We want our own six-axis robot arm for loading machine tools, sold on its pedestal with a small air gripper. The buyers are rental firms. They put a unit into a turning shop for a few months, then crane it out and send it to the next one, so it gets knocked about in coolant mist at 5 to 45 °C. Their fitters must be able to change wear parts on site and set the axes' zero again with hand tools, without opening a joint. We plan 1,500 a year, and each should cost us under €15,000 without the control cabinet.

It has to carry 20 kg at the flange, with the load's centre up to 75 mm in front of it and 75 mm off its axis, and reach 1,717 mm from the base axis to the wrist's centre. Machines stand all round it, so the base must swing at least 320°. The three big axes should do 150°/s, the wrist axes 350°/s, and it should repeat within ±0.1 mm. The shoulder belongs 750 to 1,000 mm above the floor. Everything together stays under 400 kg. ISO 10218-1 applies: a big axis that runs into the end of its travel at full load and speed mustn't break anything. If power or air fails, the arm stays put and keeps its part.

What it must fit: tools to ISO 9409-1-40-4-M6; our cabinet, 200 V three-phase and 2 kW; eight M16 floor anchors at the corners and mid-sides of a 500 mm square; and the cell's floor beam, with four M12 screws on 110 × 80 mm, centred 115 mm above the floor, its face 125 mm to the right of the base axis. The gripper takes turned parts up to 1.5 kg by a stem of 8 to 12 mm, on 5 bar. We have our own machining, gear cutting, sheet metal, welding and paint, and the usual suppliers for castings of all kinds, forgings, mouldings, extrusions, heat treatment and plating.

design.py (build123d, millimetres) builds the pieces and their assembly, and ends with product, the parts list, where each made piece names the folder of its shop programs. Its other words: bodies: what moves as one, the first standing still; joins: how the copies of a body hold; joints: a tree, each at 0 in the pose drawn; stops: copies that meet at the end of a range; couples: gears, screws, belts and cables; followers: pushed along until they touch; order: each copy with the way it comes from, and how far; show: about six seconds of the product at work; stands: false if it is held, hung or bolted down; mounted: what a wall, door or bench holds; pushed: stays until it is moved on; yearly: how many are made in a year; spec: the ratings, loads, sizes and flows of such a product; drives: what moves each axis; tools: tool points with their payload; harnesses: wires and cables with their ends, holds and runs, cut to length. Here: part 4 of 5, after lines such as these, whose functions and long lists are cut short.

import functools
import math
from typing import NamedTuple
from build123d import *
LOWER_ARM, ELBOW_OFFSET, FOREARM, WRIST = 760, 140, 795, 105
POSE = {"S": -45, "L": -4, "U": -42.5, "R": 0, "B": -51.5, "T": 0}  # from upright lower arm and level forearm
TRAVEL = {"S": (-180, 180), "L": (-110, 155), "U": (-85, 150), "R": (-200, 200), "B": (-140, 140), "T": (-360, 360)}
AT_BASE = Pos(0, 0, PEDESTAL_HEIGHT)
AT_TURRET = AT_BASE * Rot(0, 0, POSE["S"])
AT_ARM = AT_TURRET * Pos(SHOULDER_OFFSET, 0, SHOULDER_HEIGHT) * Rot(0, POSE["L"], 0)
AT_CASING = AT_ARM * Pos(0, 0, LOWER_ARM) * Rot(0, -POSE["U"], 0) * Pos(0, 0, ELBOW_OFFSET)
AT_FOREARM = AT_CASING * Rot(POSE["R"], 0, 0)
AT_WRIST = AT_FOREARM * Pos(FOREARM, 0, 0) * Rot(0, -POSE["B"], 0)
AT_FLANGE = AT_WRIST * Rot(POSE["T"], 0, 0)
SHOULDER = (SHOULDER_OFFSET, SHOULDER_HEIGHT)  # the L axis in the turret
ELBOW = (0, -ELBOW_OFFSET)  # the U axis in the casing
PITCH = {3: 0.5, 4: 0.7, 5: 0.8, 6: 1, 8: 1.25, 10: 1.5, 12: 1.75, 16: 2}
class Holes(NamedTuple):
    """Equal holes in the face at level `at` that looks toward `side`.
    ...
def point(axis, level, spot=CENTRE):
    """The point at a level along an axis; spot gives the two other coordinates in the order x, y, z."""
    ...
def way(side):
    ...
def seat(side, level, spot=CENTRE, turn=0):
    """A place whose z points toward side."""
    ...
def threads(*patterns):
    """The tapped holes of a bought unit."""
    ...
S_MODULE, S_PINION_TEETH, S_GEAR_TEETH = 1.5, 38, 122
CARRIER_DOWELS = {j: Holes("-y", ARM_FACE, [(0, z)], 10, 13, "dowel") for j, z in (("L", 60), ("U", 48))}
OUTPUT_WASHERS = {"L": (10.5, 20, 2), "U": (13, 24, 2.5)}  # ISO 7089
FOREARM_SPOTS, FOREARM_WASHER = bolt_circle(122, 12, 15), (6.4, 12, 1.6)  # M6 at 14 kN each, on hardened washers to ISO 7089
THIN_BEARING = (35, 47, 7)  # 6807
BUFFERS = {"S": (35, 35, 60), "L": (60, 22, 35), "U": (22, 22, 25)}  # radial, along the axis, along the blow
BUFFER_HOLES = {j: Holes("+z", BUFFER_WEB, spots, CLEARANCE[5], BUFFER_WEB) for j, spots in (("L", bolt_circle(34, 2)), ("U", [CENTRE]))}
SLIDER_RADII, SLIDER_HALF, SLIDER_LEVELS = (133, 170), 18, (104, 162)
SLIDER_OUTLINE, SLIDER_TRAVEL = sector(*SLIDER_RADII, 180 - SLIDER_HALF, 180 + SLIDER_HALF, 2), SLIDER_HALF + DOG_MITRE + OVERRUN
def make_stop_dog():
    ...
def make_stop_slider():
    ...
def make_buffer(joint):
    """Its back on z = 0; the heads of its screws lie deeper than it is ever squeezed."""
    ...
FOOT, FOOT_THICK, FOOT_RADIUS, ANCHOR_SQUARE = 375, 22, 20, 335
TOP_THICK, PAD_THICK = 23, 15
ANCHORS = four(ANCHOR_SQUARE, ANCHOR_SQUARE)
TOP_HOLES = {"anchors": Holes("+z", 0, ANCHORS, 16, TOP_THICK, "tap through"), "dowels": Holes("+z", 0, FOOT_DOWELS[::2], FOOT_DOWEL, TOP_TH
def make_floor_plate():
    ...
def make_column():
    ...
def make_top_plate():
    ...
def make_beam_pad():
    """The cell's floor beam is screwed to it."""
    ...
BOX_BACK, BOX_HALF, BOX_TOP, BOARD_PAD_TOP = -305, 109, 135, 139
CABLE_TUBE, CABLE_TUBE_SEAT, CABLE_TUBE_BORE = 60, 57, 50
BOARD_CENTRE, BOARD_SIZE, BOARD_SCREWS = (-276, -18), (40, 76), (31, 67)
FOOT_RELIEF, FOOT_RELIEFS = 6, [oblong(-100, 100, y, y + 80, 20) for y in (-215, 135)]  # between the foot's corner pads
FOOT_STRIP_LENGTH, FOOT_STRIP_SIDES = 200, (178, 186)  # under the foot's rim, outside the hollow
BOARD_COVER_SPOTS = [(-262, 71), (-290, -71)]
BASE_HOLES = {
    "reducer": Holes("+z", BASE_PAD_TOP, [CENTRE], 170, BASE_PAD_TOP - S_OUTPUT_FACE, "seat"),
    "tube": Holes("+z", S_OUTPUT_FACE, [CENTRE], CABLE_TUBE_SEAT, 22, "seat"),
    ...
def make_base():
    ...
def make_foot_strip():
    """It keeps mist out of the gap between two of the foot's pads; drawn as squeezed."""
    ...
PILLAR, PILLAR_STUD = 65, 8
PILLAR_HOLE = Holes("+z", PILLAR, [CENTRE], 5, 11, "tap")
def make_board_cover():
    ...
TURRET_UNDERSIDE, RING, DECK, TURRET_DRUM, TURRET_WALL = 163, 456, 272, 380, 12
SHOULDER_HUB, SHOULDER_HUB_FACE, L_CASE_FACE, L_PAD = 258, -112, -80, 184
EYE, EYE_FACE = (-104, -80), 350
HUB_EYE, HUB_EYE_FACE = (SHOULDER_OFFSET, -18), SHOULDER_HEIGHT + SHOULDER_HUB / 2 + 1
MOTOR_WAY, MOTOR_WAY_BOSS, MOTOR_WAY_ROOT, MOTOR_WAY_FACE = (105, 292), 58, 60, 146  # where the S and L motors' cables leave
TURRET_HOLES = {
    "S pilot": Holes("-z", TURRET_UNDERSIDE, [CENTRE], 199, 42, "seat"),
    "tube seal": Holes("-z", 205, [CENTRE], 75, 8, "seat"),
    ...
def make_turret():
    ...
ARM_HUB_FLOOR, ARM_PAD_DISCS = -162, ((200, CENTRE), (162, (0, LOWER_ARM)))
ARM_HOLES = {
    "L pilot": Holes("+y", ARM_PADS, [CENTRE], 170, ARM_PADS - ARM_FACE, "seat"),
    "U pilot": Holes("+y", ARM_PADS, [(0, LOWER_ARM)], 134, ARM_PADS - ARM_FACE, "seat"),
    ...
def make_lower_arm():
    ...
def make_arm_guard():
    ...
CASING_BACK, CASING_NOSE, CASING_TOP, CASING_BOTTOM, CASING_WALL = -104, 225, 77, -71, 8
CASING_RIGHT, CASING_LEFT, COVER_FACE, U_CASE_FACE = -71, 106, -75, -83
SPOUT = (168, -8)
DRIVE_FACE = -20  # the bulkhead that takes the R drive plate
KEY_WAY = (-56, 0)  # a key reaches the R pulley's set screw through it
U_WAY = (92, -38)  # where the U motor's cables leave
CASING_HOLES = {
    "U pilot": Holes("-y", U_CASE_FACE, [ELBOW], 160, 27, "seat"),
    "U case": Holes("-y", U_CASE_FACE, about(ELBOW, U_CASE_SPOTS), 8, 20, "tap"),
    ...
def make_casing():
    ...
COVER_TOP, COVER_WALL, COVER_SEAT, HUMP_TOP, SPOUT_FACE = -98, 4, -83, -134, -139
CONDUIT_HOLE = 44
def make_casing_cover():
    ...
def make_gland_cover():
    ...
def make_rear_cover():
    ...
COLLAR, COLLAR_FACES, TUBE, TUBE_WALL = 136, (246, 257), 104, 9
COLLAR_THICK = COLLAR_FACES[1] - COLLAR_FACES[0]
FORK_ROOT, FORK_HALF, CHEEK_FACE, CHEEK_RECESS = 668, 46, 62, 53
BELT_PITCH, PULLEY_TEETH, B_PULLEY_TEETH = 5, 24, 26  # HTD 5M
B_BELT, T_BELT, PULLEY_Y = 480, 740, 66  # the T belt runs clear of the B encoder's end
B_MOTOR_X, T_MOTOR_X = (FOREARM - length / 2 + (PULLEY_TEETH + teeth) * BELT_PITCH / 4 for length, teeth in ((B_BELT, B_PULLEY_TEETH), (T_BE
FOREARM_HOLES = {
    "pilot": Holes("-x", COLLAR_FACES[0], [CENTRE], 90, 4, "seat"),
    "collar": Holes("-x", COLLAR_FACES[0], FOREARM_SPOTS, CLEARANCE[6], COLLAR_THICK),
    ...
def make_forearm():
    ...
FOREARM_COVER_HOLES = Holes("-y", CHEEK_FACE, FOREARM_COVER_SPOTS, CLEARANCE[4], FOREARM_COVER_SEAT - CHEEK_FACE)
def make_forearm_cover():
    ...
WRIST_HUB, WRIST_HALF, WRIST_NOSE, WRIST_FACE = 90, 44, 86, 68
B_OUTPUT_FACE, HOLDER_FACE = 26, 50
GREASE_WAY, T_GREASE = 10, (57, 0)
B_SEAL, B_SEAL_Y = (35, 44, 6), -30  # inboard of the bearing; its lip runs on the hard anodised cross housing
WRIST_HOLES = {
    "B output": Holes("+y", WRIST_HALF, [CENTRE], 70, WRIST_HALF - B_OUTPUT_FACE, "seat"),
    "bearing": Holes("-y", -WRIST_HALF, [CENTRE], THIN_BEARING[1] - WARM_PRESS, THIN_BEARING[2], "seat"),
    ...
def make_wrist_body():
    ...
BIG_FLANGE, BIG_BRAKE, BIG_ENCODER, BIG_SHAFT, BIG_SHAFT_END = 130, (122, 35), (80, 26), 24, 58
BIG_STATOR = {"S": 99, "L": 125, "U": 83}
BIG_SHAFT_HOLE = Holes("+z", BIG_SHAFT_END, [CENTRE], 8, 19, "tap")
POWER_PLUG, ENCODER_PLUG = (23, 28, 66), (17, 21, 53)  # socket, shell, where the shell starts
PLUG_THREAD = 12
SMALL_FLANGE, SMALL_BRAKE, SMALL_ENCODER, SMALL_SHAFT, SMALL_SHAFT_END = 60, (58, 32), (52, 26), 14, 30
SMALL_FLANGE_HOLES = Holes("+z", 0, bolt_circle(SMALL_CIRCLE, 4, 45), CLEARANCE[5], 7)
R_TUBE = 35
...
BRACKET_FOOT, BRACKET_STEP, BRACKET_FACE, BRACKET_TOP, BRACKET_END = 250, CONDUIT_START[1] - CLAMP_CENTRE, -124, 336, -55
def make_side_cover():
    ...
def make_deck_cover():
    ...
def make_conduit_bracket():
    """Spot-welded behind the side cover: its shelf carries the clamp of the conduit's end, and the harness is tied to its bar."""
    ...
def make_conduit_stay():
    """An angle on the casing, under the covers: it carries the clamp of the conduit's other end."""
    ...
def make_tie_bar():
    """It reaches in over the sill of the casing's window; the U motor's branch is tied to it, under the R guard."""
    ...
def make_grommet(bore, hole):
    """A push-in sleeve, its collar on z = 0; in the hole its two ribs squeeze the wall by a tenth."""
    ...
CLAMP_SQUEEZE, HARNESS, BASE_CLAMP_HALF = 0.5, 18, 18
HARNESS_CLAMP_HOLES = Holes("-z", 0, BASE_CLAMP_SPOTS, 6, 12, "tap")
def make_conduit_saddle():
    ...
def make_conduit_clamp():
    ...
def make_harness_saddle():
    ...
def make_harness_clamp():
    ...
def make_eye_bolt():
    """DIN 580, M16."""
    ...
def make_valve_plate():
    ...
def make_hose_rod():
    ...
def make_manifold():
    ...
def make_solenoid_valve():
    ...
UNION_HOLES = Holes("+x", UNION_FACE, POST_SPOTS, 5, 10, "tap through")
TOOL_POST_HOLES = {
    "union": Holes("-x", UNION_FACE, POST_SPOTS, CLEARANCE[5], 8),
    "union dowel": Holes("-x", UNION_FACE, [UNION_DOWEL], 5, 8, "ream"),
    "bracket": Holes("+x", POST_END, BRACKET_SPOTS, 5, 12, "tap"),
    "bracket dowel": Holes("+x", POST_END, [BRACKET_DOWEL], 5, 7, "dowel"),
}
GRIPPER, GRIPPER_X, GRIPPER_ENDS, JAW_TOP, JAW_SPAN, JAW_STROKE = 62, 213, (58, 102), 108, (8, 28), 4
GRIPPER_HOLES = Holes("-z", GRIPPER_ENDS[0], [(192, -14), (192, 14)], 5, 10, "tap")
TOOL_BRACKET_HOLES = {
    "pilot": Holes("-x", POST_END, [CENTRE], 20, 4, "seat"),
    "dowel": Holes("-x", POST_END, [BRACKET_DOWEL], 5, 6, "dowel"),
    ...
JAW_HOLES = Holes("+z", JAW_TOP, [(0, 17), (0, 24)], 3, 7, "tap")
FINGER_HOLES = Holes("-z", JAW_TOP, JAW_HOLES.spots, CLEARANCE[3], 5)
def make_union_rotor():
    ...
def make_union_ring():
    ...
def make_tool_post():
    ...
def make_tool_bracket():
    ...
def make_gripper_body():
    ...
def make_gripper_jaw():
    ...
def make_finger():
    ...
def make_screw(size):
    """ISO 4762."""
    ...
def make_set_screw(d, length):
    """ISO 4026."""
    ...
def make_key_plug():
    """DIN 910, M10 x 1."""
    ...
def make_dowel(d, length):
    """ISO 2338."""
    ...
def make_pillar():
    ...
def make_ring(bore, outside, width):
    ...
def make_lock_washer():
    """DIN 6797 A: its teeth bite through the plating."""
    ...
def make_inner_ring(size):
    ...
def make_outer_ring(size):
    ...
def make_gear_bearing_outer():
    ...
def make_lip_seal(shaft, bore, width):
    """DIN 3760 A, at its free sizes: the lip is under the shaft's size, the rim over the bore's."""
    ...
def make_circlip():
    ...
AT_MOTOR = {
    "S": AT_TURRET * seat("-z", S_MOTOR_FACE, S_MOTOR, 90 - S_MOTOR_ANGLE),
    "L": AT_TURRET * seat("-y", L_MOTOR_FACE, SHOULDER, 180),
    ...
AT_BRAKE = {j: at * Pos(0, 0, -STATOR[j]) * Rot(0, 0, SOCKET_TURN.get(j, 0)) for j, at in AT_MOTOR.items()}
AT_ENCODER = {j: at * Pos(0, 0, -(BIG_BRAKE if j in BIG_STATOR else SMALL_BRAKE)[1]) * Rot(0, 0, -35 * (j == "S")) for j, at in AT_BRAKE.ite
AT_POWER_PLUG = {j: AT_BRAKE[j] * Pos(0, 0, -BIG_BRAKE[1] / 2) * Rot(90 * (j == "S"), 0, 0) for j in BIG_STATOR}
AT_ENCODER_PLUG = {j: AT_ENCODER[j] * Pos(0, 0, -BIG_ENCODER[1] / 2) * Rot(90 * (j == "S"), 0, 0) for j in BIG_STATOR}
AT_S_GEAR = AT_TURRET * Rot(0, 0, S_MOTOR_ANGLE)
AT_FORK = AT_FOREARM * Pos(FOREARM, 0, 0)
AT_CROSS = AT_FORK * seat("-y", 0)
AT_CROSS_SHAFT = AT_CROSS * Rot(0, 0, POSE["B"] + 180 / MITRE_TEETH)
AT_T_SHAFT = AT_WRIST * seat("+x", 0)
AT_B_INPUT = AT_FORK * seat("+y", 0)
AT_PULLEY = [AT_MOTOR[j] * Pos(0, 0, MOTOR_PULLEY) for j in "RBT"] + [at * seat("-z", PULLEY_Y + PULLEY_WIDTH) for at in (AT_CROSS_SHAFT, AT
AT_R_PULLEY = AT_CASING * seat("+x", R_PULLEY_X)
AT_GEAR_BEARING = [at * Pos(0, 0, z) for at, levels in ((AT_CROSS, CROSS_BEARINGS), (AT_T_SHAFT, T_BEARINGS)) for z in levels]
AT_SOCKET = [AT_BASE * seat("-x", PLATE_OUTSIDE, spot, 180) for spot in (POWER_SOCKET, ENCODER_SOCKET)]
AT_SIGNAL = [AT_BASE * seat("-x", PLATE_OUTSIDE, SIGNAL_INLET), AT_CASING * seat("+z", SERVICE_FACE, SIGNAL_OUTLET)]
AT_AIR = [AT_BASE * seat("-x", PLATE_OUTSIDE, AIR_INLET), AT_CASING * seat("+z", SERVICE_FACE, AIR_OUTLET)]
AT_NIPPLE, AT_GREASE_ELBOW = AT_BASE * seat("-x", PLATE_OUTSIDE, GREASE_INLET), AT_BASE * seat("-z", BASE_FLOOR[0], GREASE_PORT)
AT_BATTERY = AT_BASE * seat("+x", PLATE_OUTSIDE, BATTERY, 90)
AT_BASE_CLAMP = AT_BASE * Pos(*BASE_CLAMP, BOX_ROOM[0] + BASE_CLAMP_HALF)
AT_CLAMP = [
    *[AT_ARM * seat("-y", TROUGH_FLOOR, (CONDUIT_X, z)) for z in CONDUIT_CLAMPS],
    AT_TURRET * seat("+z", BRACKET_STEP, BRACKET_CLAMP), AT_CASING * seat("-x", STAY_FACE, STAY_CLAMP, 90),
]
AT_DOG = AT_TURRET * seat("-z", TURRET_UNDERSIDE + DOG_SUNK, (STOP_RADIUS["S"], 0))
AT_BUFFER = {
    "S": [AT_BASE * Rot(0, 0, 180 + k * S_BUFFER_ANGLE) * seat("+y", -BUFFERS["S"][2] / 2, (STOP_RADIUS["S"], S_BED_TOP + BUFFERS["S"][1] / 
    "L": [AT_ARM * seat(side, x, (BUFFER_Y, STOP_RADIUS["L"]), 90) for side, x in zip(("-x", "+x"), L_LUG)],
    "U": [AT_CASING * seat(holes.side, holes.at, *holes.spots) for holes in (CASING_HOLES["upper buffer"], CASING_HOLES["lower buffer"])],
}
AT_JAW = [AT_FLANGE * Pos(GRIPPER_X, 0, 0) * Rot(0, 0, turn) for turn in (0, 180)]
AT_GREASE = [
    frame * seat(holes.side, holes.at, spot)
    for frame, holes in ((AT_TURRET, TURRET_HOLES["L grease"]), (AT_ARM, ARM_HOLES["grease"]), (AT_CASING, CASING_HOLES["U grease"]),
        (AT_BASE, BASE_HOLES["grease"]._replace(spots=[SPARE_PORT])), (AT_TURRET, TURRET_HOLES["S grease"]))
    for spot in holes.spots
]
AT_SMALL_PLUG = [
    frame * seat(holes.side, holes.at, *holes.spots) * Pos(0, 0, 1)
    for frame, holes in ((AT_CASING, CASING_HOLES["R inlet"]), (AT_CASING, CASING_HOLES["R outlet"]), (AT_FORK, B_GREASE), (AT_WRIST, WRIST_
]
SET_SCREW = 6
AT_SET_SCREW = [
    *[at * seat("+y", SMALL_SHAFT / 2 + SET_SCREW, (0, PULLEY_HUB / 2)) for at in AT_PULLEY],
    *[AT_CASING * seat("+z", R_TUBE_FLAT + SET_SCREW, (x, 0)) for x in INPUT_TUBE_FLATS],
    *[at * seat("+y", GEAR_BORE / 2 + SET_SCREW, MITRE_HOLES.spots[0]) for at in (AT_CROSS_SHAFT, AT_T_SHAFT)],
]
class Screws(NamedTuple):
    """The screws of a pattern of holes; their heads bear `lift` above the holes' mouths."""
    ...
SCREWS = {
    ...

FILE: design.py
    "R shaft": Screws("M4x50", "forearm", AT_FOREARM, R_SHAFT_HOLES["heads"], -R_SHAFT_HOLES["heads"].depth),
    "forearm": Screws("M6x20", "forearm", AT_FOREARM, R_SHAFT_HOLES["forearm"], COLLAR_THICK + FOREARM_WASHER[2]),
    "B case": Screws("M3x12", "forearm", AT_FORK, REDUCERS["B"].case_holes),
    "cross housing": Screws("M4x10", "forearm", AT_CROSS, CROSS_HOUSING_HOLES),
    **{f"{j} motor": Screws("M5x12", "forearm", AT_MOTOR[j], MOTOR_PLATE_HOLES, SMALL_FLANGE_HOLES.depth) for j in "BT"},
    **{f"{j} plate": Screws("M4x14", "forearm", AT_FOREARM, FOREARM_HOLES[f"{j} plate"], MOTOR_PLATE_THICK) for j in "BT"},
    **{side: Screws("M4x16", "forearm", AT_FOREARM, FOREARM_HOLES[side], FOREARM_COVER_HOLES.depth) for side in ("left cover", "right cover")},
    "B output": Screws("M5x70", "wrist", AT_WRIST, WRIST_HOLES["B screws"]),
    "T holder": Screws("M3x10", "wrist", AT_T_SHAFT, T_HOLDER_HOLES),
    "T generator": Screws("M4x10", "T input", AT_T_SHAFT, T_SHAFT_HOLE._replace(at=T_GENERATOR_SEAT), END_WASHER[2]),
    "wrist cap": Screws("M4x35", "wrist", AT_WRIST, WRIST_CAP_HOLES["screws"]),
    "stay": Screws("M4x20", "wrist", AT_WRIST, WRIST_CAP_HOLES["stay"], 12),
    "tool flange": Screws("M4x16", "flange", AT_FLANGE, TOOL_FLANGE_HOLES["screws"]),
    "union": Screws("M6x45", "flange", AT_FLANGE, TOOL_FLANGE_HOLES["tool"], 35),
    "tool post": Screws("M5x16", "flange", AT_FLANGE, UNION_HOLES, TOOL_POST_HOLES["union"].depth),
    "tool bracket": Screws("M5x20", "flange", AT_FLANGE, TOOL_BRACKET_HOLES["screws"]),
    "gripper": Screws("M5x20", "flange", AT_FLANGE, GRIPPER_HOLES, TOOL_BRACKET_HOLES["gripper"].depth),
    **{jaw: Screws("M3x10", jaw, at, JAW_HOLES, FINGER_HOLES.depth) for jaw, at in zip(("left jaw", "right jaw"), AT_JAW)},
}


def screws(size):
    """All copies of one size, in the order of the table."""
    return [
        s.frame * seat(s.holes.side, s.holes.at, spot) * Pos(0, 0, s.lift) * make_screw(size)
        for s in SCREWS.values() if s.size == size for spot in s.holes.spots
    ]


class Dowels(NamedTuple):
    """The pins of a pattern of holes, pressed `depth` into the piece that has these."""

    size: str
    body: str
    piece: str
    frame: Location
    holes: Holes
    depth: float


DOWELS = {
    "foot": Dowels("10x50", "base", "Top plate", AT_BASE, TOP_HOLES["dowels"], TOP_THICK),
    "L carrier": Dowels("10x24", "lower arm", "L reducer carrier", AT_ARM, CARRIER_DOWELS["L"], 12),
    "U carrier": Dowels("10x24", "lower arm", "U reducer carrier", AT_ARM * Pos(0, 0, LOWER_ARM), CARRIER_DOWELS["U"], 12),
    "drive plate": Dowels("8x20", "casing", "Casing", AT_CASING, CASING_HOLES["drive dowels"], 11),
    "forearm": Dowels("5x12", "forearm", "R shaft", AT_FOREARM, R_SHAFT_HOLES["dowel"], 6),
    "tool post": Dowels("5x12", "flange", "Tool post", AT_FLANGE, TOOL_POST_HOLES["union dowel"], 7.5),
    "tool bracket": Dowels("5x12", "flange", "Tool post", AT_FLANGE, TOOL_POST_HOLES["bracket dowel"], 7),
}


def dowels(size):
    """All copies of one size, in the order of the table."""
    places = [d.frame * seat(d.holes.side, d.holes.at, spot) * Pos(0, 0, -d.depth) for d in DOWELS.values() if d.size == size for spot in d.holes.spots]
    return each(make_dowel(*map(int, size.split("x"))), places)


def output_washers(joint):
    return each(make_ring(*OUTPUT_WASHERS[joint]), [AT_ARM * seat("-y", ARM_HUB_FLOOR, spot) for spot in ARM_HOLES[f"{joint} output"].spots])


def each(piece, places):
    return [place * piece for place in places]


if __name__ == "__main__":
    big_brake, big_encoder, small_brake, small_encoder = make_big_brake(), make_big_encoder(), make_small_brake(), make_small_encoder()
    wrist_stator, wrist_rotor = make_small_stator("wrist"), make_small_rotor("wrist")
    thin_bearings = [AT_CASING * seat("+x", INPUT_BEARING[0]), AT_FORK * seat("+y", -WRIST_HALF)]
    belt_level = PULLEY_Y + PULLEY_WIDTH - BELT_MIDDLE
    assembly = Compound(children=[
        AT_BASE * make_floor_plate(),  # Floor plate
        AT_BASE * make_column(),  # Column
        AT_BASE * make_top_plate(),  # Top plate
        AT_BASE * make_beam_pad(),  # Beam pad
        *each(make_foot_strip(), [AT_BASE, AT_BASE * Rot(0, 0, 180)]),  # Foot strip
        AT_BASE * make_base(),  # Base
        *each(make_ring(17, 30, 3), [AT_BASE * seat("+z", FOOT_THICK - 1, spot) for spot in ANCHORS]),  # Anchor washer
        AT_BASE * make_cable_tube(),  # Cable tube
        AT_BASE * make_tube_bush(),  # Tube bush
        AT_BASE_CLAMP * make_harness_saddle(),  # Harness saddle
        AT_BASE_CLAMP * make_harness_clamp(),  # Harness clamp
        AT_BASE * make_stop_slider(),  # Stop slider
        AT_DOG * make_stop_dog(),  # Stop dog
        *each(make_buffer("S"), AT_BUFFER["S"]),  # Long buffer
        *each(make_buffer("L"), AT_BUFFER["L"]),  # Wide buffer
        *each(make_buffer("U"), AT_BUFFER["U"]),  # Short buffer
        AT_BASE * make_connector_plate(),  # Connector plate
        *each(make_base_socket(), AT_SOCKET),  # Base socket
        *each(make_hood(), AT_SOCKET),  # Hood
        *each(make_signal_socket(), AT_SIGNAL),  # Signal socket
        *each(make_signal_plug(), AT_SIGNAL),  # Signal plug
        AT_AIR[0] * make_air_fitting(SUPPLY_BORE),  # Air inlet
        AT_AIR[1] * make_air_fitting(AIR_HOSE),  # Air fitting
        AT_NIPPLE * make_grease_nipple(),  # Grease nipple
        AT_GREASE_ELBOW * make_grease_elbow(),  # Grease elbow
        AT_BASE * seat("+x", BOX_BACK, EARTH) * make_lock_washer(),  # Earth lock washer
        AT_BASE * make_battery_hatch(),  # Battery hatch
        AT_BATTERY * make_battery_pad(),  # Battery pad
        AT_BATTERY * Pos(0, 0, PAD_SQUEEZED) * make_battery_pack(),  # Battery pack
        AT_BATTERY * make_battery_clip(),  # Battery clip
        *each(make_ring(3.2, 6, SPACER), [AT_BASE * seat("+z", BOARD_PAD_TOP, spot) for spot in BASE_HOLES["board"].spots]),  # Spacer
        AT_BASE * seat("+z", BOARD_PAD_TOP + SPACER, BOARD_CENTRE) * make_battery_board(),  # Battery board
        *each(make_pillar(), [AT_BASE * seat("+z", BOARD_PAD_TOP, spot) for spot in BOARD_COVER_SPOTS]),  # Pillar
        AT_BASE * make_board_cover(),  # Board cover
        AT_TURRET * make_reducer_case("S"),  # S reducer case
        AT_BASE * make_reducer_output("S"),  # S reducer carrier
        AT_S_GEAR * make_reducer_input("S"),  # S reducer input
        AT_S_GEAR * make_s_centre_gear(),  # S centre gear
        AT_MOTOR["S"] * make_s_pinion(),  # S pinion
        AT_MOTOR["S"] * Pos(0, 0, PINION_SHOULDER[1]) * make_ring(*PINION_WASHER),  # Pinion washer
        AT_TURRET * seat("-z", TURRET_HOLES["tube"].at) * make_lip_seal(CABLE_TUBE, 75, 8),  # Tube seal
        AT_TURRET * make_turret(),  # Turret
        AT_TURRET * make_side_cover(),  # Side cover
        AT_TURRET * make_conduit_bracket(),  # Conduit bracket
        AT_TURRET * make_deck_cover(),  # Deck cover
        *each(make_eye_bolt(), [AT_TURRET * seat("+z", EYE_FACE, EYE, 12), AT_TURRET * seat("+z", HUB_EYE_FACE, HUB_EYE, 90)]),  # Eye bolt
        AT_MOTOR["S"] * make_big_stator("S"),  # S stator
        AT_MOTOR["S"] * make_big_rotor("S"),  # S rotor
        AT_BRAKE["S"] * big_brake,  # S brake
        AT_ENCODER["S"] * big_encoder,  # S encoder
        AT_MOTOR["L"] * make_big_stator("L"),  # L stator
        AT_MOTOR["L"] * make_big_rotor("L"),  # L rotor
        AT_BRAKE["L"] * big_brake,  # L brake
        AT_ENCODER["L"] * big_encoder,  # L encoder
        AT_TURRET * Pos(point("y", 0, SHOULDER)) * make_reducer_case("L"),  # L reducer case
        AT_ARM * make_reducer_output("L"),  # L reducer carrier
        AT_MOTOR["L"] * make_reducer_input("L"),  # L reducer input
        *each(make_lip_seal(40, 55, 8), [AT_MOTOR[j] * Pos(0, 0, 11) for j in "LU"]),  # Input seal
        *each(make_set_screw(10, 10), AT_GREASE),  # Grease plug
        *each(make_set_screw(6, 6), AT_SMALL_PLUG),  # Small plug
        *each(make_angled_plug(POWER_PLUG), AT_POWER_PLUG.values()),  # Power plug
        *each(make_angled_plug(ENCODER_PLUG), AT_ENCODER_PLUG.values()),  # Encoder plug
        AT_TURRET * seat("+y", MOTOR_WAY_FACE, MOTOR_WAY) * make_grommet(*GROMMETS["Turret"]),  # Turret grommet
        AT_CASING * seat("+y", CASING_LEFT, U_WAY) * make_grommet(*GROMMETS["Casing"]),  # Casing grommet
        AT_CASING * seat("-y", SPOUT_FACE, SPOUT) * make_grommet(CONDUIT, CONDUIT_HOLE),  # Conduit end
        AT_CASING * make_conduit_stay(),  # Conduit stay
        AT_CASING * make_tie_bar(),  # Tie bar
        AT_ARM * make_lower_arm(),  # Lower arm
        AT_ARM * make_arm_guard(),  # Arm guard
        *output_washers("L"),  # L washer
        *output_washers("U"),  # U washer
        *each(make_conduit_saddle(), AT_CLAMP),  # Conduit saddle
        *each(make_conduit_clamp(), AT_CLAMP),  # Conduit clamp
        AT_CASING * Pos(point("y", 0, ELBOW)) * make_reducer_case("U"),  # U reducer case
        AT_ARM * Pos(0, 0, LOWER_ARM) * make_reducer_output("U"),  # U reducer carrier
        AT_MOTOR["U"] * make_reducer_input("U"),  # U reducer input
        AT_MOTOR["U"] * make_big_stator("U"),  # U stator
        AT_MOTOR["U"] * make_big_rotor("U"),  # U rotor
        AT_BRAKE["U"] * big_brake,  # U brake
        AT_ENCODER["U"] * big_encoder,  # U encoder
        AT_CASING * make_casing(),  # Casing
        AT_CASING * seat("+z", CASING_TOP, KEY_WAY) * make_key_plug(),  # Key plug
        AT_CASING * make_casing_cover(),  # Casing cover
        AT_CASING * make_gland_cover(),  # Gland cover
        AT_CASING * make_rear_cover(),  # Rear cover
        AT_MOTOR["R"] * make_small_stator("R"),  # R stator
        AT_MOTOR["R"] * make_small_rotor("R"),  # R rotor
        AT_BRAKE["R"] * small_brake,  # R brake
        AT_ENCODER["R"] * small_encoder,  # R encoder
        AT_CASING * make_r_drive_plate(),  # R drive plate
        AT_CASING * make_r_guard(),  # R guard
        *each(make_grommet(*GROMMETS["Lead"]), [AT_CASING * seat("+x", DRIVE_FACE, PLATE_WAY), AT_FOREARM * seat("+x", GUIDE_ENDS[1])]),  # Lead grommet
        *each(make_pulley(), AT_PULLEY[:4]),  # Pulley
        AT_PULLEY[4] * make_b_pulley(),  # B pulley
        AT_R_PULLEY * make_r_pulley(),  # R pulley
        *each(make_set_screw(4, SET_SCREW), AT_SET_SCREW),  # Set screw
        AT_R_PULLEY * Pos(0, 0, BELT_MIDDLE) * make_belt(R_BELT_SPAN, R_PULLEY_TEETH),  # R belt
        *each(make_inner_ring(THIN_BEARING), thin_bearings),  # Thin bearing inner
        *each(make_outer_ring(THIN_BEARING), thin_bearings),  # Thin bearing outer
        AT_CASING * make_r_input_tube(),  # R input tube
        *each(make_key(R_TUBE, (0, TUBE_KEY)), [AT_CASING * seat("+x", x - TUBE_KEY / 2) for x in TUBE_KEY_MIDDLES]),  # Tube key
        AT_CASING * make_reducer_case("R"),  # R reducer case
        AT_FOREARM * make_reducer_output("R"),  # R reducer output
        AT_CASING * make_reducer_input("R"),  # R wave generator
        AT_CASING * make_r_housing(),  # R housing
        AT_CASING * seat("+x", R_BEARING_X) * make_inner_ring(R_BEARING),  # R bearing inner
        AT_CASING * seat("+x", R_BEARING_X) * make_outer_ring(R_BEARING),  # R bearing outer
        AT_CASING * seat("-x", R_SEAL_X + R_SEAL[2]) * make_lip_seal(*R_SEAL),  # R seal
        AT_FOREARM * make_r_shaft(),  # R shaft
        AT_FOREARM * make_guide_tube(),  # Guide tube
        *each(make_grommet(*GROMMETS["Tube"]), [AT_FOREARM * seat("-x", GUIDE_ENDS[0]), AT_TURRET * seat("-y", BRACKET_FACE, CONDUIT_START)]),  # Tube grommet
        AT_FOREARM * make_forearm(),  # Forearm
        *each(make_ring(*FOREARM_WASHER), [AT_FOREARM * seat("+x", COLLAR_FACES[1], spot) for spot in FOREARM_SPOTS]),  # Forearm washer
        *each(make_forearm_cover(), [AT_FOREARM, AT_FOREARM * Rot(180, 0, 0)]),  # Forearm cover
        *each(make_motor_plate(), [AT_MOTOR[j] for j in "BTR"]),  # Motor plate
        AT_MOTOR["B"] * wrist_stator,  # B stator
        AT_MOTOR["B"] * wrist_rotor,  # B rotor
        AT_BRAKE["B"] * small_brake,  # B brake
        AT_ENCODER["B"] * small_encoder,  # B encoder
        AT_MOTOR["T"] * wrist_stator,  # T stator
        AT_MOTOR["T"] * wrist_rotor,  # T rotor
        AT_BRAKE["T"] * small_brake,  # T brake
        AT_ENCODER["T"] * small_encoder,  # T encoder
        AT_FORK * seat("+y", belt_level, turn=180) * make_belt(FOREARM - B_MOTOR_X, B_PULLEY_TEETH),  # B belt
        AT_FORK * seat("-y", -belt_level, turn=180) * make_belt(FOREARM - T_MOTOR_X),  # T belt
        AT_FORK * make_reducer_case("B"),  # B reducer case
        AT_WRIST * make_reducer_output("B"),  # B reducer output
        AT_B_INPUT * make_reducer_input("B"),  # B wave generator
        AT_CROSS * make_cross_housing(),  # Cross housing
        AT_CROSS * Pos(0, 0, CHEEK_RECESS) * make_cross_shim(),  # Cross shim
        AT_CROSS * seat("-z", CROSS_SEAL_SEAT[1]) * make_lip_seal(*CROSS_SEAL),  # Cross seal

        AT_CROSS_SHAFT * make_cross_shaft(),  # Cross shaft
        *each(make_ring(GEAR_BEARING[0], GEAR_BEARING_LAND, GEAR_BEARING[2]), AT_GEAR_BEARING),  # Gear bearing inner
        *each(make_gear_bearing_outer(), AT_GEAR_BEARING),  # Gear bearing outer
        *each(make_circlip(), [at * Pos(0, 0, GEAR_BEARING[2]) for at in AT_GEAR_BEARING[1::2]]),  # Circlip
        *each(make_mitre_gear(), [AT_CROSS_SHAFT, AT_T_SHAFT]),  # Mitre gear
        *each(make_key(GEAR_BORE, GEAR_KEY), [at * Pos(0, 0, key[0]) for at, key in ((AT_CROSS_SHAFT, GEAR_KEY), (AT_T_SHAFT, GEAR_KEY), (AT_T_SHAFT, GENERATOR_KEY))]),  # Gear key
        AT_CROSS_SHAFT * Pos(0, 0, PULLEY_KEY[0]) * make_key(SMALL_SHAFT, PULLEY_KEY),  # Pulley key
        AT_WRIST * make_wrist_body(),  # Wrist body
        AT_WRIST * seat("+y", B_SEAL_Y - B_SEAL[2]) * make_lip_seal(*B_SEAL),  # B seal
        AT_WRIST * seat("-x", 0.5 - WRIST_HUB / 2) * make_set_screw(6, 8),  # Wrist plug
        AT_WRIST * seat("-z", -WRIST_NOSE / 2, T_GREASE) * make_wrist_nipple(),  # Wrist nipple
        AT_T_SHAFT * make_t_holder(),  # T holder
        AT_T_SHAFT * Pos(0, 0, HOLDER_FACE) * make_t_shim(),  # T shim
        AT_T_SHAFT * make_t_shaft(),  # T shaft
        AT_WRIST * make_reducer_case("T"),  # T reducer case
        AT_FLANGE * make_reducer_output("T"),  # T reducer output
        AT_T_SHAFT * make_reducer_input("T"),  # T wave generator
        AT_T_SHAFT * Pos(0, 0, T_GENERATOR_SEAT) * make_ring(*END_WASHER),  # End washer
        AT_WRIST * make_wrist_cap(),  # Wrist cap
        AT_FLANGE * make_tool_flange(),  # Tool flange
        AT_FLANGE * seat("+x", WRIST - 9, TOOL_FLANGE_HOLES["dowel"].spots[0]) * make_dowel(6, 16),  # Dowel
        AT_FLANGE * make_union_rotor(),  # Union rotor
        AT_WRIST * make_union_ring(),  # Union ring
        AT_FLANGE * make_tool_post(),  # Tool post
        AT_FLANGE * make_tool_bracket(),  # Tool bracket
        AT_FLANGE * make_gripper_body(),  # Gripper body
        *each(make_gripper_jaw(), AT_JAW),  # Gripper jaw
        *each(make_finger(), AT_JAW),  # Finger
        AT_CASING * make_valve_plate(),  # Valve plate
        AT_CASING * make_hose_rod(),  # Hose rod
        AT_CASING * make_manifold(),  # Manifold
        AT_CASING * make_solenoid_valve(),  # Solenoid valve
        *dowels("5x12"),  # Dowel 5x12
        *dowels("8x20"),  # Dowel 8x20
        *dowels("10x24"),  # Dowel 10x24
        *dowels("10x50"),  # Dowel 10x50
        *screws("M3x10"),  # Screw M3x10
        *screws("M3x12"),  # Screw M3x12
        *screws("M4x5"),  # Screw M4x5
        *screws("M4x8"),  # Screw M4x8
        *screws("M4x10"),  # Screw M4x10
        *screws("M4x14"),  # Screw M4x14
        *screws("M4x16"),  # Screw M4x16
        *screws("M4x20"),  # Screw M4x20
        *screws("M4x25"),  # Screw M4x25
        *screws("M4x35"),  # Screw M4x35
        *screws("M4x50"),  # Screw M4x50
        *screws("M5x10"),  # Screw M5x10
        *screws("M5x12"),  # Screw M5x12
        *screws("M5x16"),  # Screw M5x16
        *screws("M5x20"),  # Screw M5x20
        *screws("M5x25"),  # Screw M5x25
        *screws("M5x35"),  # Screw M5x35
        *screws("M5x40"),  # Screw M5x40
        *screws("M5x70"),  # Screw M5x70
        *screws("M6x12"),  # Screw M6x12
        *screws("M6x16"),  # Screw M6x16
        *screws("M6x20"),  # Screw M6x20
        *screws("M6x35"),  # Screw M6x35
        *screws("M6x45"),  # Screw M6x45
        *screws("M8x25"),  # Screw M8x25
        *screws("M8x40"),  # Screw M8x40
        *screws("M8x80"),  # Screw M8x80
        *screws("M10x40"),  # Screw M10x40
        *screws("M10x55"),  # Screw M10x55
        *screws("M12x40"),  # Screw M12x40
        *screws("M12x55"),  # Screw M12x55
        *screws("M16x45"),  # Screw M16x45
    ])


# ================================================================ names and directions
def where(frame, *xyz):
    return [round(v, 2) for v in (frame * Pos(*xyz)).position]


def toward(frame, direction):
    local = way(direction) if isinstance(direction, str) else Vector(direction).normalized()
    return [round(v, 6) for v in (frame * Pos(local)).position - frame.position]


def copies(*names):
    return [name if name[-1].isdigit() else f"{name}-1" for name in names]


def numbered(name, count):
    return [f"{name}-{k + 1}" for k in range(count)]


def table_copies(kind, table, group):
    size, before = table[group].size, list(table)[: list(table).index(group)]
    first = 1 + sum(len(table[g].holes.spots) for g in before if table[g].size == size)
    return [f"{kind} {size}-{first + k}" for k in range(len(table[group].holes.spots))]


def screw_copies(group):
    return table_copies("Screw", SCREWS, group)


def dowel_copies(group):
    return table_copies("Dowel", DOWELS, group)


def washer_copies(joint):
    return numbered(f"{joint} washer", len(ARM_HOLES[f"{joint} output"].spots))


def motor(joint, parts=("stator", "brake", "encoder", "rotor")):
    return [f"{joint} {part}" for part in parts]


def motor_case(joint):
    return motor(joint)[:3]


def reducer(joint):
    parts = ("reducer case", "reducer carrier", "reducer input") if joint in "SLU" else ("reducer case", "reducer output", "wave generator")
    return motor(joint, parts)


# ================================================================ pieces
BLUE, BLACK, ZINC, ANODISED = "#0a78c0 paint", "black paint", "zinc steel", "black anodised"
S235, DC01, C45, GEAR_STEEL = "mild steel S235", "steel DC01", "steel C45", "alloy steel 42CrMo4"
IRON, A356, BAR = "cast iron", "aluminium A356", "aluminium 6061-T6"  # the foundry treats the sand-cast A356 links to T6
MADE = {
    (S235, BLACK): ["Floor plate", "Column", "Top plate", "Beam pad", "Valve plate"],
    ("structural steel S355", BLACK): ["Hose rod"],
    (IRON, BLUE): ["Base", "Turret"],
    (A356, BLUE): ["Board cover", "Lower arm", "Casing", "Casing cover", "Gland cover", "Rear cover", "Forearm", "Forearm cover", "Wrist body"],
    (DC01, BLUE): ["Side cover", "Conduit bracket", "Deck cover", "Arm guard"],
    (DC01, ZINC): ["Battery clip", "Tie bar"],
    (S235, ZINC): ["Connector plate", "Battery hatch", "Motor plate", "Stop slider", "Conduit stay"],
    (C45, "steel"): ["Cable tube", "R input tube", "Cross shaft", "T shaft"],
    (C45, BLUE): ["R housing", "R shaft"],
    (C45, "blackened steel"): ["Tool flange", "Stop dog"],
    (GEAR_STEEL, "steel"): ["S pinion", "S centre gear"],
    ("stainless steel 304", "steel"): ["Cross shim", "T shim"],
    (BAR, "aluminium"): ["R drive plate", "R guard", "Guide tube", "T holder"],
    (BAR, "grey anodised"): ["Pulley", "B pulley", "R pulley", "Cross housing"],
    (BAR, BLUE): ["Wrist cap"],
    (BAR, ANODISED): ["Tool post", "Tool bracket", "Finger"],
    ("acetal (POM)", "white plastic"): ["Tube bush"],
    ("FR4", "green plastic"): ["Battery board"],
}
# The large motors are wound for 2,000 rpm: at the axes' top speeds their back EMF is 162, 176 and 156 V of the 200.
# Watts, rated N m, rated amps; grams of stator, brake, encoder and rotor
MOTORS = {
    "S": (1750, 8.3, 12, (5400, 1700, 400, 2200)),
    "L": (2200, 10.6, 15.5, (6400, 1700, 400, 2600)),
    "U": (1000, 4.8, 7, (3900, 1700, 400, 1500)),
    "R": (400, 1.27, 2.7, (950, 450, 90, 330)),
    "B": (200, 0.64, 1.6, (680, 450, 90, 230)),
    "T": (200, 0.64, 1.6, (680, 450, 90, 230)),
}
# Kind, ratio; grams of case, output and input
GEARING = {
    "S": ("hollow two-stage cycloidal reducer, size 100C, 980 N m", 36.75, (8400, 9900, 1100)),
    "L": ("two-stage cycloidal reducer, size 125N, 1225 N m", 145.6, (4200, 9700, 600)),
    "U": ("two-stage cycloidal reducer, size 40E, 412 N m", 121, (3800, 5500, 650)),
    "R": ("hollow strain wave reducer with crossed rollers, sealed input bearings and grease ways, size 25, 51 N m", 50, (880, 740, 400)),
    "B": ("strain wave reducer with crossed rollers and input shaft, size 20, 44 N m", 80, (420, 540, 160)),
    "T": ("strain wave reducer with crossed rollers, size 17, 21 N m", 50, (280, 400, 90)),
}


def bought(name, finish, grams=None, material="steel", **more):
    return {"bought": name, "finish": finish, **({"grams": grams, "material": material} if grams else {}), **more}


def stud(d, pitch, length):
    return [{"male": True, "d": d, "pitch": pitch, "from": [0, 0, 0], "to": [0, 0, -length]}]


def coupling(plug, male, z=0):
    """The thread of a round plug's coupling nut."""
    return [{"male": male, "d": plug[0], "pitch": 1, "from": [plug[2] + PLUG_THREAD * male, 0, z], "to": [plug[2] + PLUG_THREAD * (not male), 0, z]}]


def signal_coupling(male):
    mouth, floor = (SIGNAL_PLUG_START, FITTING_ENDS[1])[:: -1 if male else 1]
    return [{"male": male, "d": 12, "pitch": 1, "from": [0, 0, mouth], "to": [0, 0, floor]}]


PIECES = {name: {"folder": name.lower().replace(" ", "_"), "material": material, "finish": finish}
    for (material, finish), names in MADE.items() for name in names}
for joint, (watts, torque, amps, masses) in MOTORS.items():
    unit = f"AC servomotor for {joint}, 200 V {watts} W, {torque} N m, to {4500 if joint in BIG_STATOR else 6000} rpm, with 24 V spring brake and absolute encoder"
    for name, grams, finish in zip(motor(joint), masses, (BLACK, "light grey paint", "black plastic", "steel")):
        PIECES[name] = bought(unit, finish, grams)
    if joint in BIG_STATOR:
        PIECES[f"{joint} rotor"]["threads"] = threads(BIG_SHAFT_HOLE)
        PIECES[f"{joint} brake"]["threads"] = coupling(POWER_PLUG, True, -BIG_BRAKE[1] / 2)
        PIECES[f"{joint} encoder"]["threads"] = coupling(ENCODER_PLUG, True, -BIG_ENCODER[1] / 2)
for joint, (kind, ratio, masses) in GEARING.items():
    tapped = ([B_GREASE] * (joint == "B"), [REDUCERS[joint].output_holes], {"S": [S_INPUT_HOLES], "R": [R_INPUT_HOLES]}.get(joint, []))
    for name, grams, holes, finish in zip(reducer(joint), masses, tapped, ("blackened steel", "steel", "steel")):
        PIECES[name] = bought(f"{kind}, {ratio}:1", finish, grams, threads=threads(*holes))
# The small bearings have clearance C3, since their press fits take up the normal one.
for name, unit, grams in (("Gear", "ball bearing 6902-2RS C3, 15 x 28 x 7", 8), ("Thin", "ball bearing 6807-2RS C3, 35 x 47 x 7", 14),
    ("R", "ball bearing 6816, 80 x 100 x 10", 75)):
    PIECES |= {f"{name} bearing {part}": bought(unit, "steel", grams) for part in ("inner", "outer")}
PAINTED_OVER = ("M10x55", "M12x55", "M5x10", "M5x35", "M5x40", "M6x12", "M6x20")
PIECES |= {f"Screw {s.size}": bought(f"ISO4762 {s.size}", BLUE if s.size in PAINTED_OVER else "blackened steel") for s in SCREWS.values()}
UNION_UNIT = "rotary air union, two ways, 8 bar, ISO 9409-1-40"
# The grip outlasts a loss of energy: the valve stays where it was switched, the check valve keeps the air in, and the spring holds if a hose tears.
GRIPPER_UNIT = "round two-jaw gripper with double-acting air cylinder and gripping spring, bore 40, 202 N at 5 bar, 80 N without air"
VALVE_UNIT = "bistable 5/2 solenoid valve, two coils 24 V 1 W at one end, on a sub-base with a check valve in its inlet"
PIECES |= {
    "Anchor washer": bought("ISO7089 M16", ZINC),
    "L washer": bought("ISO7089 M10", BLUE),
    "U washer": bought("ISO7089 M12", BLUE),
    "Forearm washer": bought("ISO7089 M6", BLUE),
    "End washer": bought("hardened shaft end washer 4.3 x 14 x 2", "blackened steel", 2.2),
    **{f"Dowel {d.size}": bought(f"ISO2338 {d.size}", "steel") for d in DOWELS.values()},
    **{f"{name} buffer": bought("buffer block of cast polyurethane, 70 Shore D, {} x {} x {}".format(*BUFFERS[j]) + ", counterbored" * (j in BUFFER_HOLES),
        "#0a78c0 plastic", grams, "plastic") for name, j, grams in (("Long", "S", 87), ("Wide", "L", 49), ("Short", "U", 13))},
    "Small plug": bought("ISO4026 M6x6", BLUE),
    "Wrist nipple": bought("grease nipple DIN 71412 A M6", BLUE, 2.5, threads=stud(6, PITCH[6], NIPPLE_THREAD)),
    "Earth lock washer": bought("toothed lock washer DIN 6797 A 4.3", ZINC, 0.1),
    "Set screw": bought(f"ISO4026 M4x{SET_SCREW}", "blackened steel"),
    "Pinion washer": bought("thick hardened washer DIN 6340 8.4 x 23 x 4", "blackened steel", 11),
    "Grease plug": bought("ISO4026 M10x10", BLUE),
    "Key plug": bought("screw plug DIN 910 M10 x 1", BLUE, 12, threads=stud(10, 1, CASING_WALL)),
    "Dowel": bought("ISO2338 6x16", "steel"),
    "Gear key": bought("parallel key DIN 6885 A 3 x 3 x 10", "steel", 0.7),
    "Pulley key": bought("parallel key DIN 6885 A 5 x 5 x 12", "steel", 2.1),
    "Tube key": bought(f"parallel key DIN 6885-3 A 5 x 3 x {TUBE_KEY}", "steel", 1.3),
    "Circlip": bought("circlip DIN 472 28 x 1.2", "blackened steel", 1.8, "spring steel", flexible=True),
    "Eye bolt": bought("eye bolt DIN 580 M16", BLUE, 280, threads=stud(16, PITCH[16], 27)),
    "Mitre gear": bought("ground mitre gear, module 1.5, 20 teeth, bore 10", "steel", 55, threads=threads(MITRE_HOLES)),
    "Tube seal": bought("lip seal 60 x 75 x 8", "black rubber", 16, "rubber FKM"),
    "Input seal": bought("lip seal 40 x 55 x 8", "black rubber", 11, "rubber FKM"),
    "R seal": bought("lip seal 85 x 100 x 9", "black rubber", 21, "rubber FKM"),
    "Cross seal": bought("lip seal 15 x 24 x 5", "black rubber", 3, "rubber FKM"),
    "B seal": bought("lip seal 35 x 44 x 6", "black rubber", 6, "rubber FKM"),
    "R belt": bought("timing belt HTD 285-5M-9", "black rubber", 10, "rubber CR"),
    "B belt": bought(f"timing belt HTD {B_BELT}-5M-9", "black rubber", 16, "rubber CR"),
    "T belt": bought(f"timing belt HTD {T_BELT}-5M-9", "black rubber", 25, "rubber CR"),
    "Base socket": bought("heavy-duty bulkhead socket 10B with levers; modules of 8 x 16 A, 12 x 10 A and 17 x 10 A, and earth", "light grey paint", 170, "aluminium"),
    "Hood": bought("heavy-duty hood plug 10B with three modules, earth and M32 gland for cables of 15 to 23 mm", "light grey paint", 270, "aluminium"),
    "Signal socket": bought("M12 bulkhead socket, 4 poles, 24 V", "chrome", 20, "brass", threads=stud(12, 1, -FITTING_ENDS[0]) + signal_coupling(True)),
    "Signal plug": bought("M12 plug, 4 poles", "chrome", 22, "brass", threads=signal_coupling(False)),
    "Air fitting": bought("bulkhead push-in air fitting for 4 mm hoses, M12 x 1", "chrome", 22, "brass", threads=stud(12, 1, -FITTING_ENDS[0])),
    "Air inlet": bought("reducing bulkhead push-in air fitting, 8 to 4 mm, M12 x 1", "chrome", 22, "brass", threads=stud(12, 1, -FITTING_ENDS[0])),
    "Grease nipple": bought("bulkhead grease nipple for a 6 mm hose, M12 x 1", ZINC, 20, threads=stud(12, 1, -FITTING_ENDS[0])),
    "Grease elbow": bought("swivel elbow fitting for a 6 mm hose, M10", "chrome", 30, "brass", threads=stud(10, PITCH[10], 10)),
    "Wrist plug": bought("ISO4026 M6x8", BLUE),
    "Pillar": bought(f"hexagon pillar M5 x {PILLAR}, male and female", ZINC, 27, threads=stud(5, PITCH[5], PILLAR_STUD) + threads(PILLAR_HOLE)),
    "Battery pad": bought("self-adhesive foam pad 14 x 40 x 3", "black rubber", 0.3, "foam"),
    "Foot strip": bought(f"self-adhesive strip of cellular NBR rubber 8 x 8 x {FOOT_STRIP_LENGTH}, squeezed to {FOOT_RELIEF}", "black rubber", 2, "foam"),
    "Power plug": bought("M23 angled power plug, 6 poles, 28 A", "black plastic", 90, "zinc", threads=coupling(POWER_PLUG, False)),
    "Encoder plug": bought("M17 angled signal plug, 8 poles", "black plastic", 45, "zinc", threads=coupling(ENCODER_PLUG, False)),
    "Battery pack": bought("lithium battery pack 3.6 V 4 Ah, two primary cells with fuse, lead and plug", "white plastic", 40, "plastic"),
    "Spacer": bought("nylon spacer 6 x 3.2 x 5", "white plastic", 0.1, "PA6"),
    "Harness saddle": bought(f"plain half of a split cable clamp for {HARNESS} mm", "black plastic", 14, "PA6"),
    "Harness clamp": bought(f"half of a split cable clamp for {HARNESS} mm, with M6 inserts", "black plastic", 22, "PA6", threads=threads(HARNESS_CLAMP_HOLES)),
    "Conduit saddle": bought(f"saddle of a ribbed clamp for corrugated conduit of {CONDUIT} mm", BLUE, 38, "aluminium"),
    "Conduit clamp": bought(f"cap of a ribbed clamp for corrugated conduit of {CONDUIT} mm", BLUE, 22, "aluminium"),
    "Conduit end": bought(f"split conduit grommet {CONDUIT} in {CONDUIT_HOLE}", "black rubber", 9, "rubber NBR"),
    **{f"{link} grommet": bought(f"split cable grommet {bore} in {hole}", "black rubber", hole // 3, "rubber NBR") for link, (bore, hole) in GROMMETS.items()},
    "Manifold": bought(VALVE_UNIT, BLACK, 170, "aluminium"),
    "Solenoid valve": bought(VALVE_UNIT, "light grey plastic", 80, "aluminium"),
    "Union rotor": bought(UNION_UNIT, ANODISED, 260, "aluminium", threads=threads(UNION_HOLES)),
    "Union ring": bought(UNION_UNIT, ANODISED, 170, "aluminium"),
    "Gripper body": bought(GRIPPER_UNIT, ANODISED, 320, "aluminium", threads=threads(GRIPPER_HOLES)),
    "Gripper jaw": bought(GRIPPER_UNIT, "steel", 35, threads=threads(JAW_HOLES)),
}

# ================================================================ bodies, joints and drives
BODIES = {
    "base": [],
    "turret": ["Turret", "S reducer case", "Tube seal", "Side cover", "Conduit bracket", "Tube grommet-2", "Deck cover", *numbered("Eye bolt", 2), "Turret grommet",
        "Grease plug-1", "Grease plug-6", "Stop dog", "Conduit saddle-3", "Conduit clamp-3", *motor_case("S"), *motor_case("L"), "L reducer case", "Input seal-1",
        "Power plug-1", "Power plug-2", "Encoder plug-1", "Encoder plug-2"],
    "lower arm": ["Lower arm", "L reducer carrier", "U reducer carrier", *numbered("Conduit saddle", 2), *numbered("Conduit clamp", 2), "Grease plug-2",
        "Grease plug-3", "Arm guard", *numbered("Wide buffer", 2), *washer_copies("L"), *washer_copies("U")],
    "casing": ["Casing", "Casing cover", "Gland cover", "Rear cover", "Conduit end", "Casing grommet", "Grease plug-4", "Key plug", "U reducer case", "Input seal-2",
        *motor_case("U"), "Power plug-3", "Encoder plug-3", *motor_case("R"), "R drive plate", "R guard", "Motor plate-3", "Lead grommet-1", "R belt", "Thin bearing outer-1",
        "R reducer case", "R housing", "R bearing outer", "R seal", "Signal socket-2", "Signal plug-2", "Air fitting", "Valve plate", "Hose rod", "Manifold",
        "Solenoid valve", *numbered("Small plug", 2), *numbered("Short buffer", 2), "Conduit stay", "Tie bar", "Conduit saddle-4", "Conduit clamp-4"],
    "forearm": ["Forearm", "R reducer output", "R shaft", "R bearing inner", "Guide tube", "Tube grommet", "Lead grommet-2", "Forearm cover-1", "Forearm cover-2",
        "Motor plate-1", "Motor plate-2", *motor_case("B"), *motor_case("T"), "B belt", "T belt", "B reducer case", "Small plug-3", "Cross housing", "Cross seal",
        "Cross shim", "Thin bearing inner-2", "Gear bearing outer-1", "Gear bearing outer-2", "Circlip-1", *numbered("Forearm washer", len(FOREARM_SPOTS))],
    "wrist": ["Wrist body", "Wrist plug", "Wrist nipple", "Small plug-4", "B reducer output", "Thin bearing outer-2", "T holder", "Gear bearing outer-3",
        "Gear bearing outer-4", "Circlip-2", "T shim", "B seal", "T reducer case", "Wrist cap", "Union ring"],
    "flange": ["Tool flange", "T reducer output", "Dowel", "Union rotor", "Tool post", "Tool bracket", "Gripper body"],
    "left jaw": ["Gripper jaw-1", "Finger-1"],
    "right jaw": ["Gripper jaw-2", "Finger-2"],
    "S stop": ["Stop slider"],
    "S input": ["S reducer input", "S centre gear"],
    "S rotor": ["S rotor", "S pinion", "Pinion washer"],
    "L rotor": ["L rotor", "L reducer input"],
    "U rotor": ["U rotor", "U reducer input"],
    "R input": ["R wave generator", "R input tube", *numbered("Tube key", 2), "R pulley", "Thin bearing inner-1", "Set screw-6", "Set screw-7"],
    "R rotor": ["R rotor", "Pulley-1", "Set screw-1"],
    "B input": ["B wave generator", "B pulley", "Set screw-5"],
    "B rotor": ["B rotor", "Pulley-2", "Set screw-2"],
    "T input": ["T shaft", "T wave generator", "End washer", "Mitre gear-2", "Gear key-2", "Gear key-3", "Gear bearing inner-3", "Gear bearing inner-4",
        "Set screw-9"],
    "cross shaft": ["Cross shaft", "Mitre gear-1", "Gear key-1", "Pulley key", "Pulley-4", "Gear bearing inner-1", "Gear bearing inner-2", "Set screw-4",
        "Set screw-8"],
    "T rotor": ["T rotor", "Pulley-3", "Set screw-3"],
}


def hinge(name, on, moves, frame, side, level=0):
    limits = {"range": [end - POSE[name] for end in TRAVEL[name]]} if name in TRAVEL else {}
    return {"name": name, "type": "hinge", "on": on, "moves": moves, "at": where(frame, point(side, level)), "axis": toward(frame, side), **limits}


JOINTS = [
    hinge("S", "base", "turret", AT_BASE, "+z", 140),
    hinge("L", "turret", "lower arm", AT_ARM, "+y", L_CASE_FACE),
    hinge("U", "lower arm", "casing", AT_ARM * Pos(0, 0, LOWER_ARM), "-y", U_CASE_FACE),
    hinge("R", "casing", "forearm", AT_CASING, "+x", R_CASE_FACE),
    hinge("B", "forearm", "wrist", AT_FORK, "-y"),
    hinge("T", "wrist", "flange", AT_WRIST, "+x", WRIST_FACE),
    {**hinge("S stop", "base", "S stop", AT_BASE, "+z", SLIDER_LEVELS[0]), "range": [-SLIDER_TRAVEL, SLIDER_TRAVEL]},
    hinge("S input", "turret", "S input", AT_TURRET, "+z", TURRET_UNDERSIDE),
    hinge("R input", "casing", "R input", AT_CASING, "+x", R_CASE_FACE),
    hinge("B input", "forearm", "B input", AT_B_INPUT, "+z", CHEEK_FACE),
    hinge("T input", "wrist", "T input", AT_T_SHAFT, "+z", T_BEARINGS[1]),
    hinge("cross shaft", "wrist", "cross shaft", AT_CROSS, "+z", CROSS_BEARINGS[1]),  # it runs in the forearm's housing, on the B axis; its angle counts from the wrist
    *[hinge(f"{j} rotor", on, f"{j} rotor", AT_MOTOR[j], "+z") for j, on in zip("SLURBT", ("turret", "turret", "casing", "casing", "forearm", "forearm"))],
    *[{"name": jaw, "type": "slide", "on": "flange", "moves": jaw, "at": where(at, 0, JAW_SPAN[0], JAW_TOP), "axis": toward(at, "-y"), "range": [0, JAW_STROKE]}
      for jaw, at in zip(("left jaw", "right jaw"), AT_JAW)],
]
COUPLES = [
    *[{"follows": fast, "drive": j, "ratio": sign * GEARING[j][1], "between": copies(reducer(j)[2], reducer(j)[1]), "unit": True}
      for j, fast, sign in (("S", "S input", -1), ("L", "L rotor", -1), ("U", "U rotor", -1), ("R", "R input", 1), ("B", "B input", -1), ("T", "T input", -1))],
    {"follows": "S rotor", "drive": "S input", "ratio": S_GEAR_TEETH / S_PINION_TEETH, "between": copies("S pinion", "S centre gear")},
    {"follows": "R rotor", "drive": "R input", "between": copies("Pulley-1", "R pulley"), "belt": "R belt-1"},
    {"follows": "B rotor", "drive": "B input", "between": ["Pulley-2", "B pulley-1"], "belt": "B belt-1"},
    {"follows": "cross shaft", "drive": "T input", "ratio": -1, "between": ["Mitre gear-1", "Mitre gear-2"]},
    {"follows": "T rotor", "drive": "cross shaft", "between": ["Pulley-3", "Pulley-4"], "belt": "T belt-1"},
]
# The load's centre may make 39 N m about R and B and 19.6 about T. The controller's ramps keep the tilt on the S reducer's bearing under 2,450 N m.
# Rated and peak N m, within the reducer's rating and the motor's times the ratio at 80%; degrees a second
RATINGS = {"S": (780, 1960, 197), "L": (1225, 3060, 175), "U": (412, 1029, 187), "R": (51, 127, 400), "B": (44, 96, 400), "T": (21, 44, 600)}
DRIVES = [
    *[{"joint": j, "by": copies(f"{j} stator", f"{j} rotor"), "rated": rated, "peak": peak, "speed": speed, "brake": True,
        **({"with": "B"} if j == "T" else {})}
      for j, (rated, peak, speed) in RATINGS.items()],
    *[{"joint": jaw, "by": ["Gripper body-1", f"Gripper jaw-{k}"], "rated": 202, "peak": 235, "speed": 60}
        for k, jaw in enumerate(("left jaw", "right jaw"), 1)],
]
JOINS = {
    "weld": [("Column", "Floor plate"), ("Top plate", "Column"), ("Beam pad", "Column"), ("Conduit bracket", "Side cover"), ("Hose rod", "Valve plate")],
    "glue": [
        ("Guide tube", "R shaft"), ("R guard", "R drive plate"),  # retaining compound
        ("Battery pad", "Battery hatch"),  # self-adhesive
        *[(strip, "Top plate") for strip in numbered("Foot strip", 2)],  # self-adhesive
        *[(buffer, "Base") for buffer in numbered("Long buffer", 2)],  # urethane adhesive; it only keeps them against their lugs
    ],
    "press": [
        ("Cable tube", "Base"), ("Tube grommet", "Guide tube"), ("Tube grommet-2", "Conduit bracket"),
        ("Tube seal", "Turret"), ("Input seal-1", "Turret"), ("Input seal-2", "Casing"), ("R seal", "R housing"), ("Dowel", "Tool flange"),
        ("Turret grommet", "Turret"), ("Casing grommet", "Casing"), ("Lead grommet-1", "R drive plate"), ("Lead grommet-2", "Guide tube"),
        ("Conduit end", "Casing cover"), ("Conduit end", "Gland cover"), ("Cross seal", "Cross housing"), ("B seal", "Wrist body"),
        ("R bearing outer", "R housing"), ("Thin bearing inner-1", "R input tube"), ("Thin bearing outer-2", "Wrist body"),
        *[(pin, d.piece) for name, d in DOWELS.items() for pin in dowel_copies(name)],
        *[(f"Gear bearing inner-{k}", shaft) for k, shaft in enumerate(["Cross shaft"] * 2 + ["T shaft"] * 2, 1)],
        *[(f"Gear bearing outer-{k}", housing) for k, housing in enumerate(["Cross housing"] * 2 + ["T holder"] * 2, 1)],
    ],
    "snap": [
        ("Tube bush", "Cable tube"),
        *[(f"Hood-{k}", f"Base socket-{k}") for k in (1, 2)],
    ],
}


# ================================================================ order of assembly
def start(*names):
    return {"put": copies(*names)}


def put(frame, side, travel, *names):
    return {"put": [name if name[0] == "@" else copies(name)[0] for name in names], "from": toward(frame, side), "travel": travel}


def thread_in(frame, moves, *names):
    """Moves of (side, distance), from the piece's place outward."""
    return {"put": put(frame, "+z", 0, *names)["put"], "path": [[far * v for v in toward(frame, side)] for side, far in moves]}


def fasten(name):
    s = SCREWS[name]
    return put(s.frame, s.holes.side, int(s.size.partition("x")[2]) + 10, *screw_copies(name))


def fasten_from_beside(name, *washer):
    """Where something stands over the screws, each washer and screw comes in from outside its circle."""
    s = SCREWS[name]
    lift = (s.holes.side, int(s.size.partition("x")[2]) + 4)
    return [
        thread_in(s.frame, [lift, (point(s.holes.side, 0, spot), 80)], copy)
        for k, (spot, screw) in enumerate(zip(s.holes.spots, screw_copies(name)), 1) for copy in (*[f"{piece}-{k}" for piece in washer], screw)
    ]


def pin(name):
    d = DOWELS[name]
    return put(d.frame, d.holes.side, 30, *dowel_copies(name))


def buffers(joint, name):
    return [step for k, at in enumerate(AT_BUFFER[joint], 1) for step in (put(at, "+z", 20, f"{name} buffer-{k}"), fasten(f"{joint} buffer {k}"))]


def conduit_clamp(k):
    return [*[put(AT_CLAMP[k - 1], "+z", 25, f"Conduit {half}-{k}") for half in ("saddle", "clamp")], fasten(f"conduit clamp {k}")]


def group(name, *steps):
    return {"group": name, "steps": list(steps)}


def tighten(k):
    return put(AT_SET_SCREW[k - 1], "+z", 20, f"Set screw-{k}")


def bearing(name, k=1):
    return f"{name} bearing inner-{k}", f"{name} bearing outer-{k}"


def belt(joint):
    return {"put": [f"{joint} belt-1"], "in_place": "wound"}  # an endless belt, slipped over its pulleys and tightened by sliding the motor


def gear_cartridge(name, at, housing, shaft, k, first=(), last=()):
    """A shaft with its two bearings goes into its housing; the circlip and the mitre gear follow."""
    return [
        group(f"{name} shaft", start(shaft), put(at, "-z", 40, *bearing("Gear", 2 * k - 1)), put(at, "+z", 50, *bearing("Gear", 2 * k))),
        group(name, start(housing), *first, put(at, "+z", 60, f"@{name} shaft"), put(at, "+z", 40, f"Circlip-{k}"), put(at, "+x", 20, f"Gear key-{k}"),
              put(at, "-z", 30, f"Mitre gear-{k}"), tighten(7 + k), *last),
    ]


def geared_motor(joint):
    at = AT_MOTOR[joint]
    return [
        group(f"{joint} motor", start(*motor(joint)), put(at, "+z", 60, reducer(joint)[2]), fasten(f"{joint} input")),
        put(at, "-z", 220, f"@{joint} motor"), fasten(f"{joint} motor"),
    ]


def wrist_motor(joint, k):
    at = AT_MOTOR[joint]
    return [
        group(f"{joint} motor", start(*motor(joint)), put(at, "+z", 40, f"Motor plate-{k}"), fasten(f"{joint} motor"), put(at, "+z", 30, f"Pulley-{k + 1}"),
            tighten(k + 1)),
        put(at, "+z", 150, f"@{joint} motor"), belt(joint), fasten(f"{joint} plate"),
    ]


ORDER = [
    start("Floor plate"), put(AT_BASE, "+z", 50, "Column"), put(AT_BASE, "-y", 50, "Beam pad"), put(AT_BASE, "+z", 50, "Top plate"), pin("foot"),
    put(AT_BASE, "+z", 20, *numbered("Foot strip", 2)),
    # S
    group("S reducer", start(*reducer("S")), put(AT_BASE, "+z", 30, "S centre gear"), fasten("centre gear")),
    group("base", start("Base"), put(AT_BASE, "+z", 100, "Cable tube"), put(AT_BASE, "+z", 30, "Tube bush"), put(AT_BASE, "-z", 90, "Grease plug-5", "Grease elbow"),
          put(AT_BASE, "+z", 70, "Stop slider"), put(AT_BASE, "+z", 70, *numbered("Long buffer", 2))),
    group("swivel", start("Turret"), put(AT_DOG, "+z", 30, "Stop dog"), fasten("dog"), put(AT_BASE, "-z", 60, "Tube seal"), put(AT_BASE, "-z", 60, "@S reducer"), fasten("S case"),
          put(AT_BASE, "-z", 140, "@base"), fasten("S output"), put(AT_BASE, "+z", 40, *numbered("Eye bolt", 2))),
    put(AT_BASE, "+z", 50, "@swivel"),
    *[thread_in(AT_BASE, [("+z", 55), ("-y" if k < 3 else "+y", 160)], name)
        for k, screw in enumerate(screw_copies("anchors"), 1) for name in (f"Anchor washer-{k}", screw)],
    group("S motor", start(*motor("S")), put(AT_MOTOR["S"], "+z", 60, "S pinion"), put(AT_MOTOR["S"], "+z", 30, "Pinion washer"), fasten("pinion")),
    put(AT_BASE, "+z", 120, "@S motor"), fasten("S motor"),
    # L
    put(AT_TURRET, "-y", 150, *reducer("L")[:2]), fasten("L case"), put(AT_TURRET, "+y", 40, "Input seal-1", "Turret grommet", "Grease plug-1", "Grease plug-6"),
    *geared_motor("L"),
    pin("L carrier"), group("lower arm", start("Lower arm"), *buffers("L", "Wide")), put(AT_ARM, "-y", 60, "@lower arm"),
    put(AT_ARM, "-y", 80, *washer_copies("L")), fasten("L output"), put(AT_ARM, "-y", 20, "Grease plug-2", "Grease plug-3"),
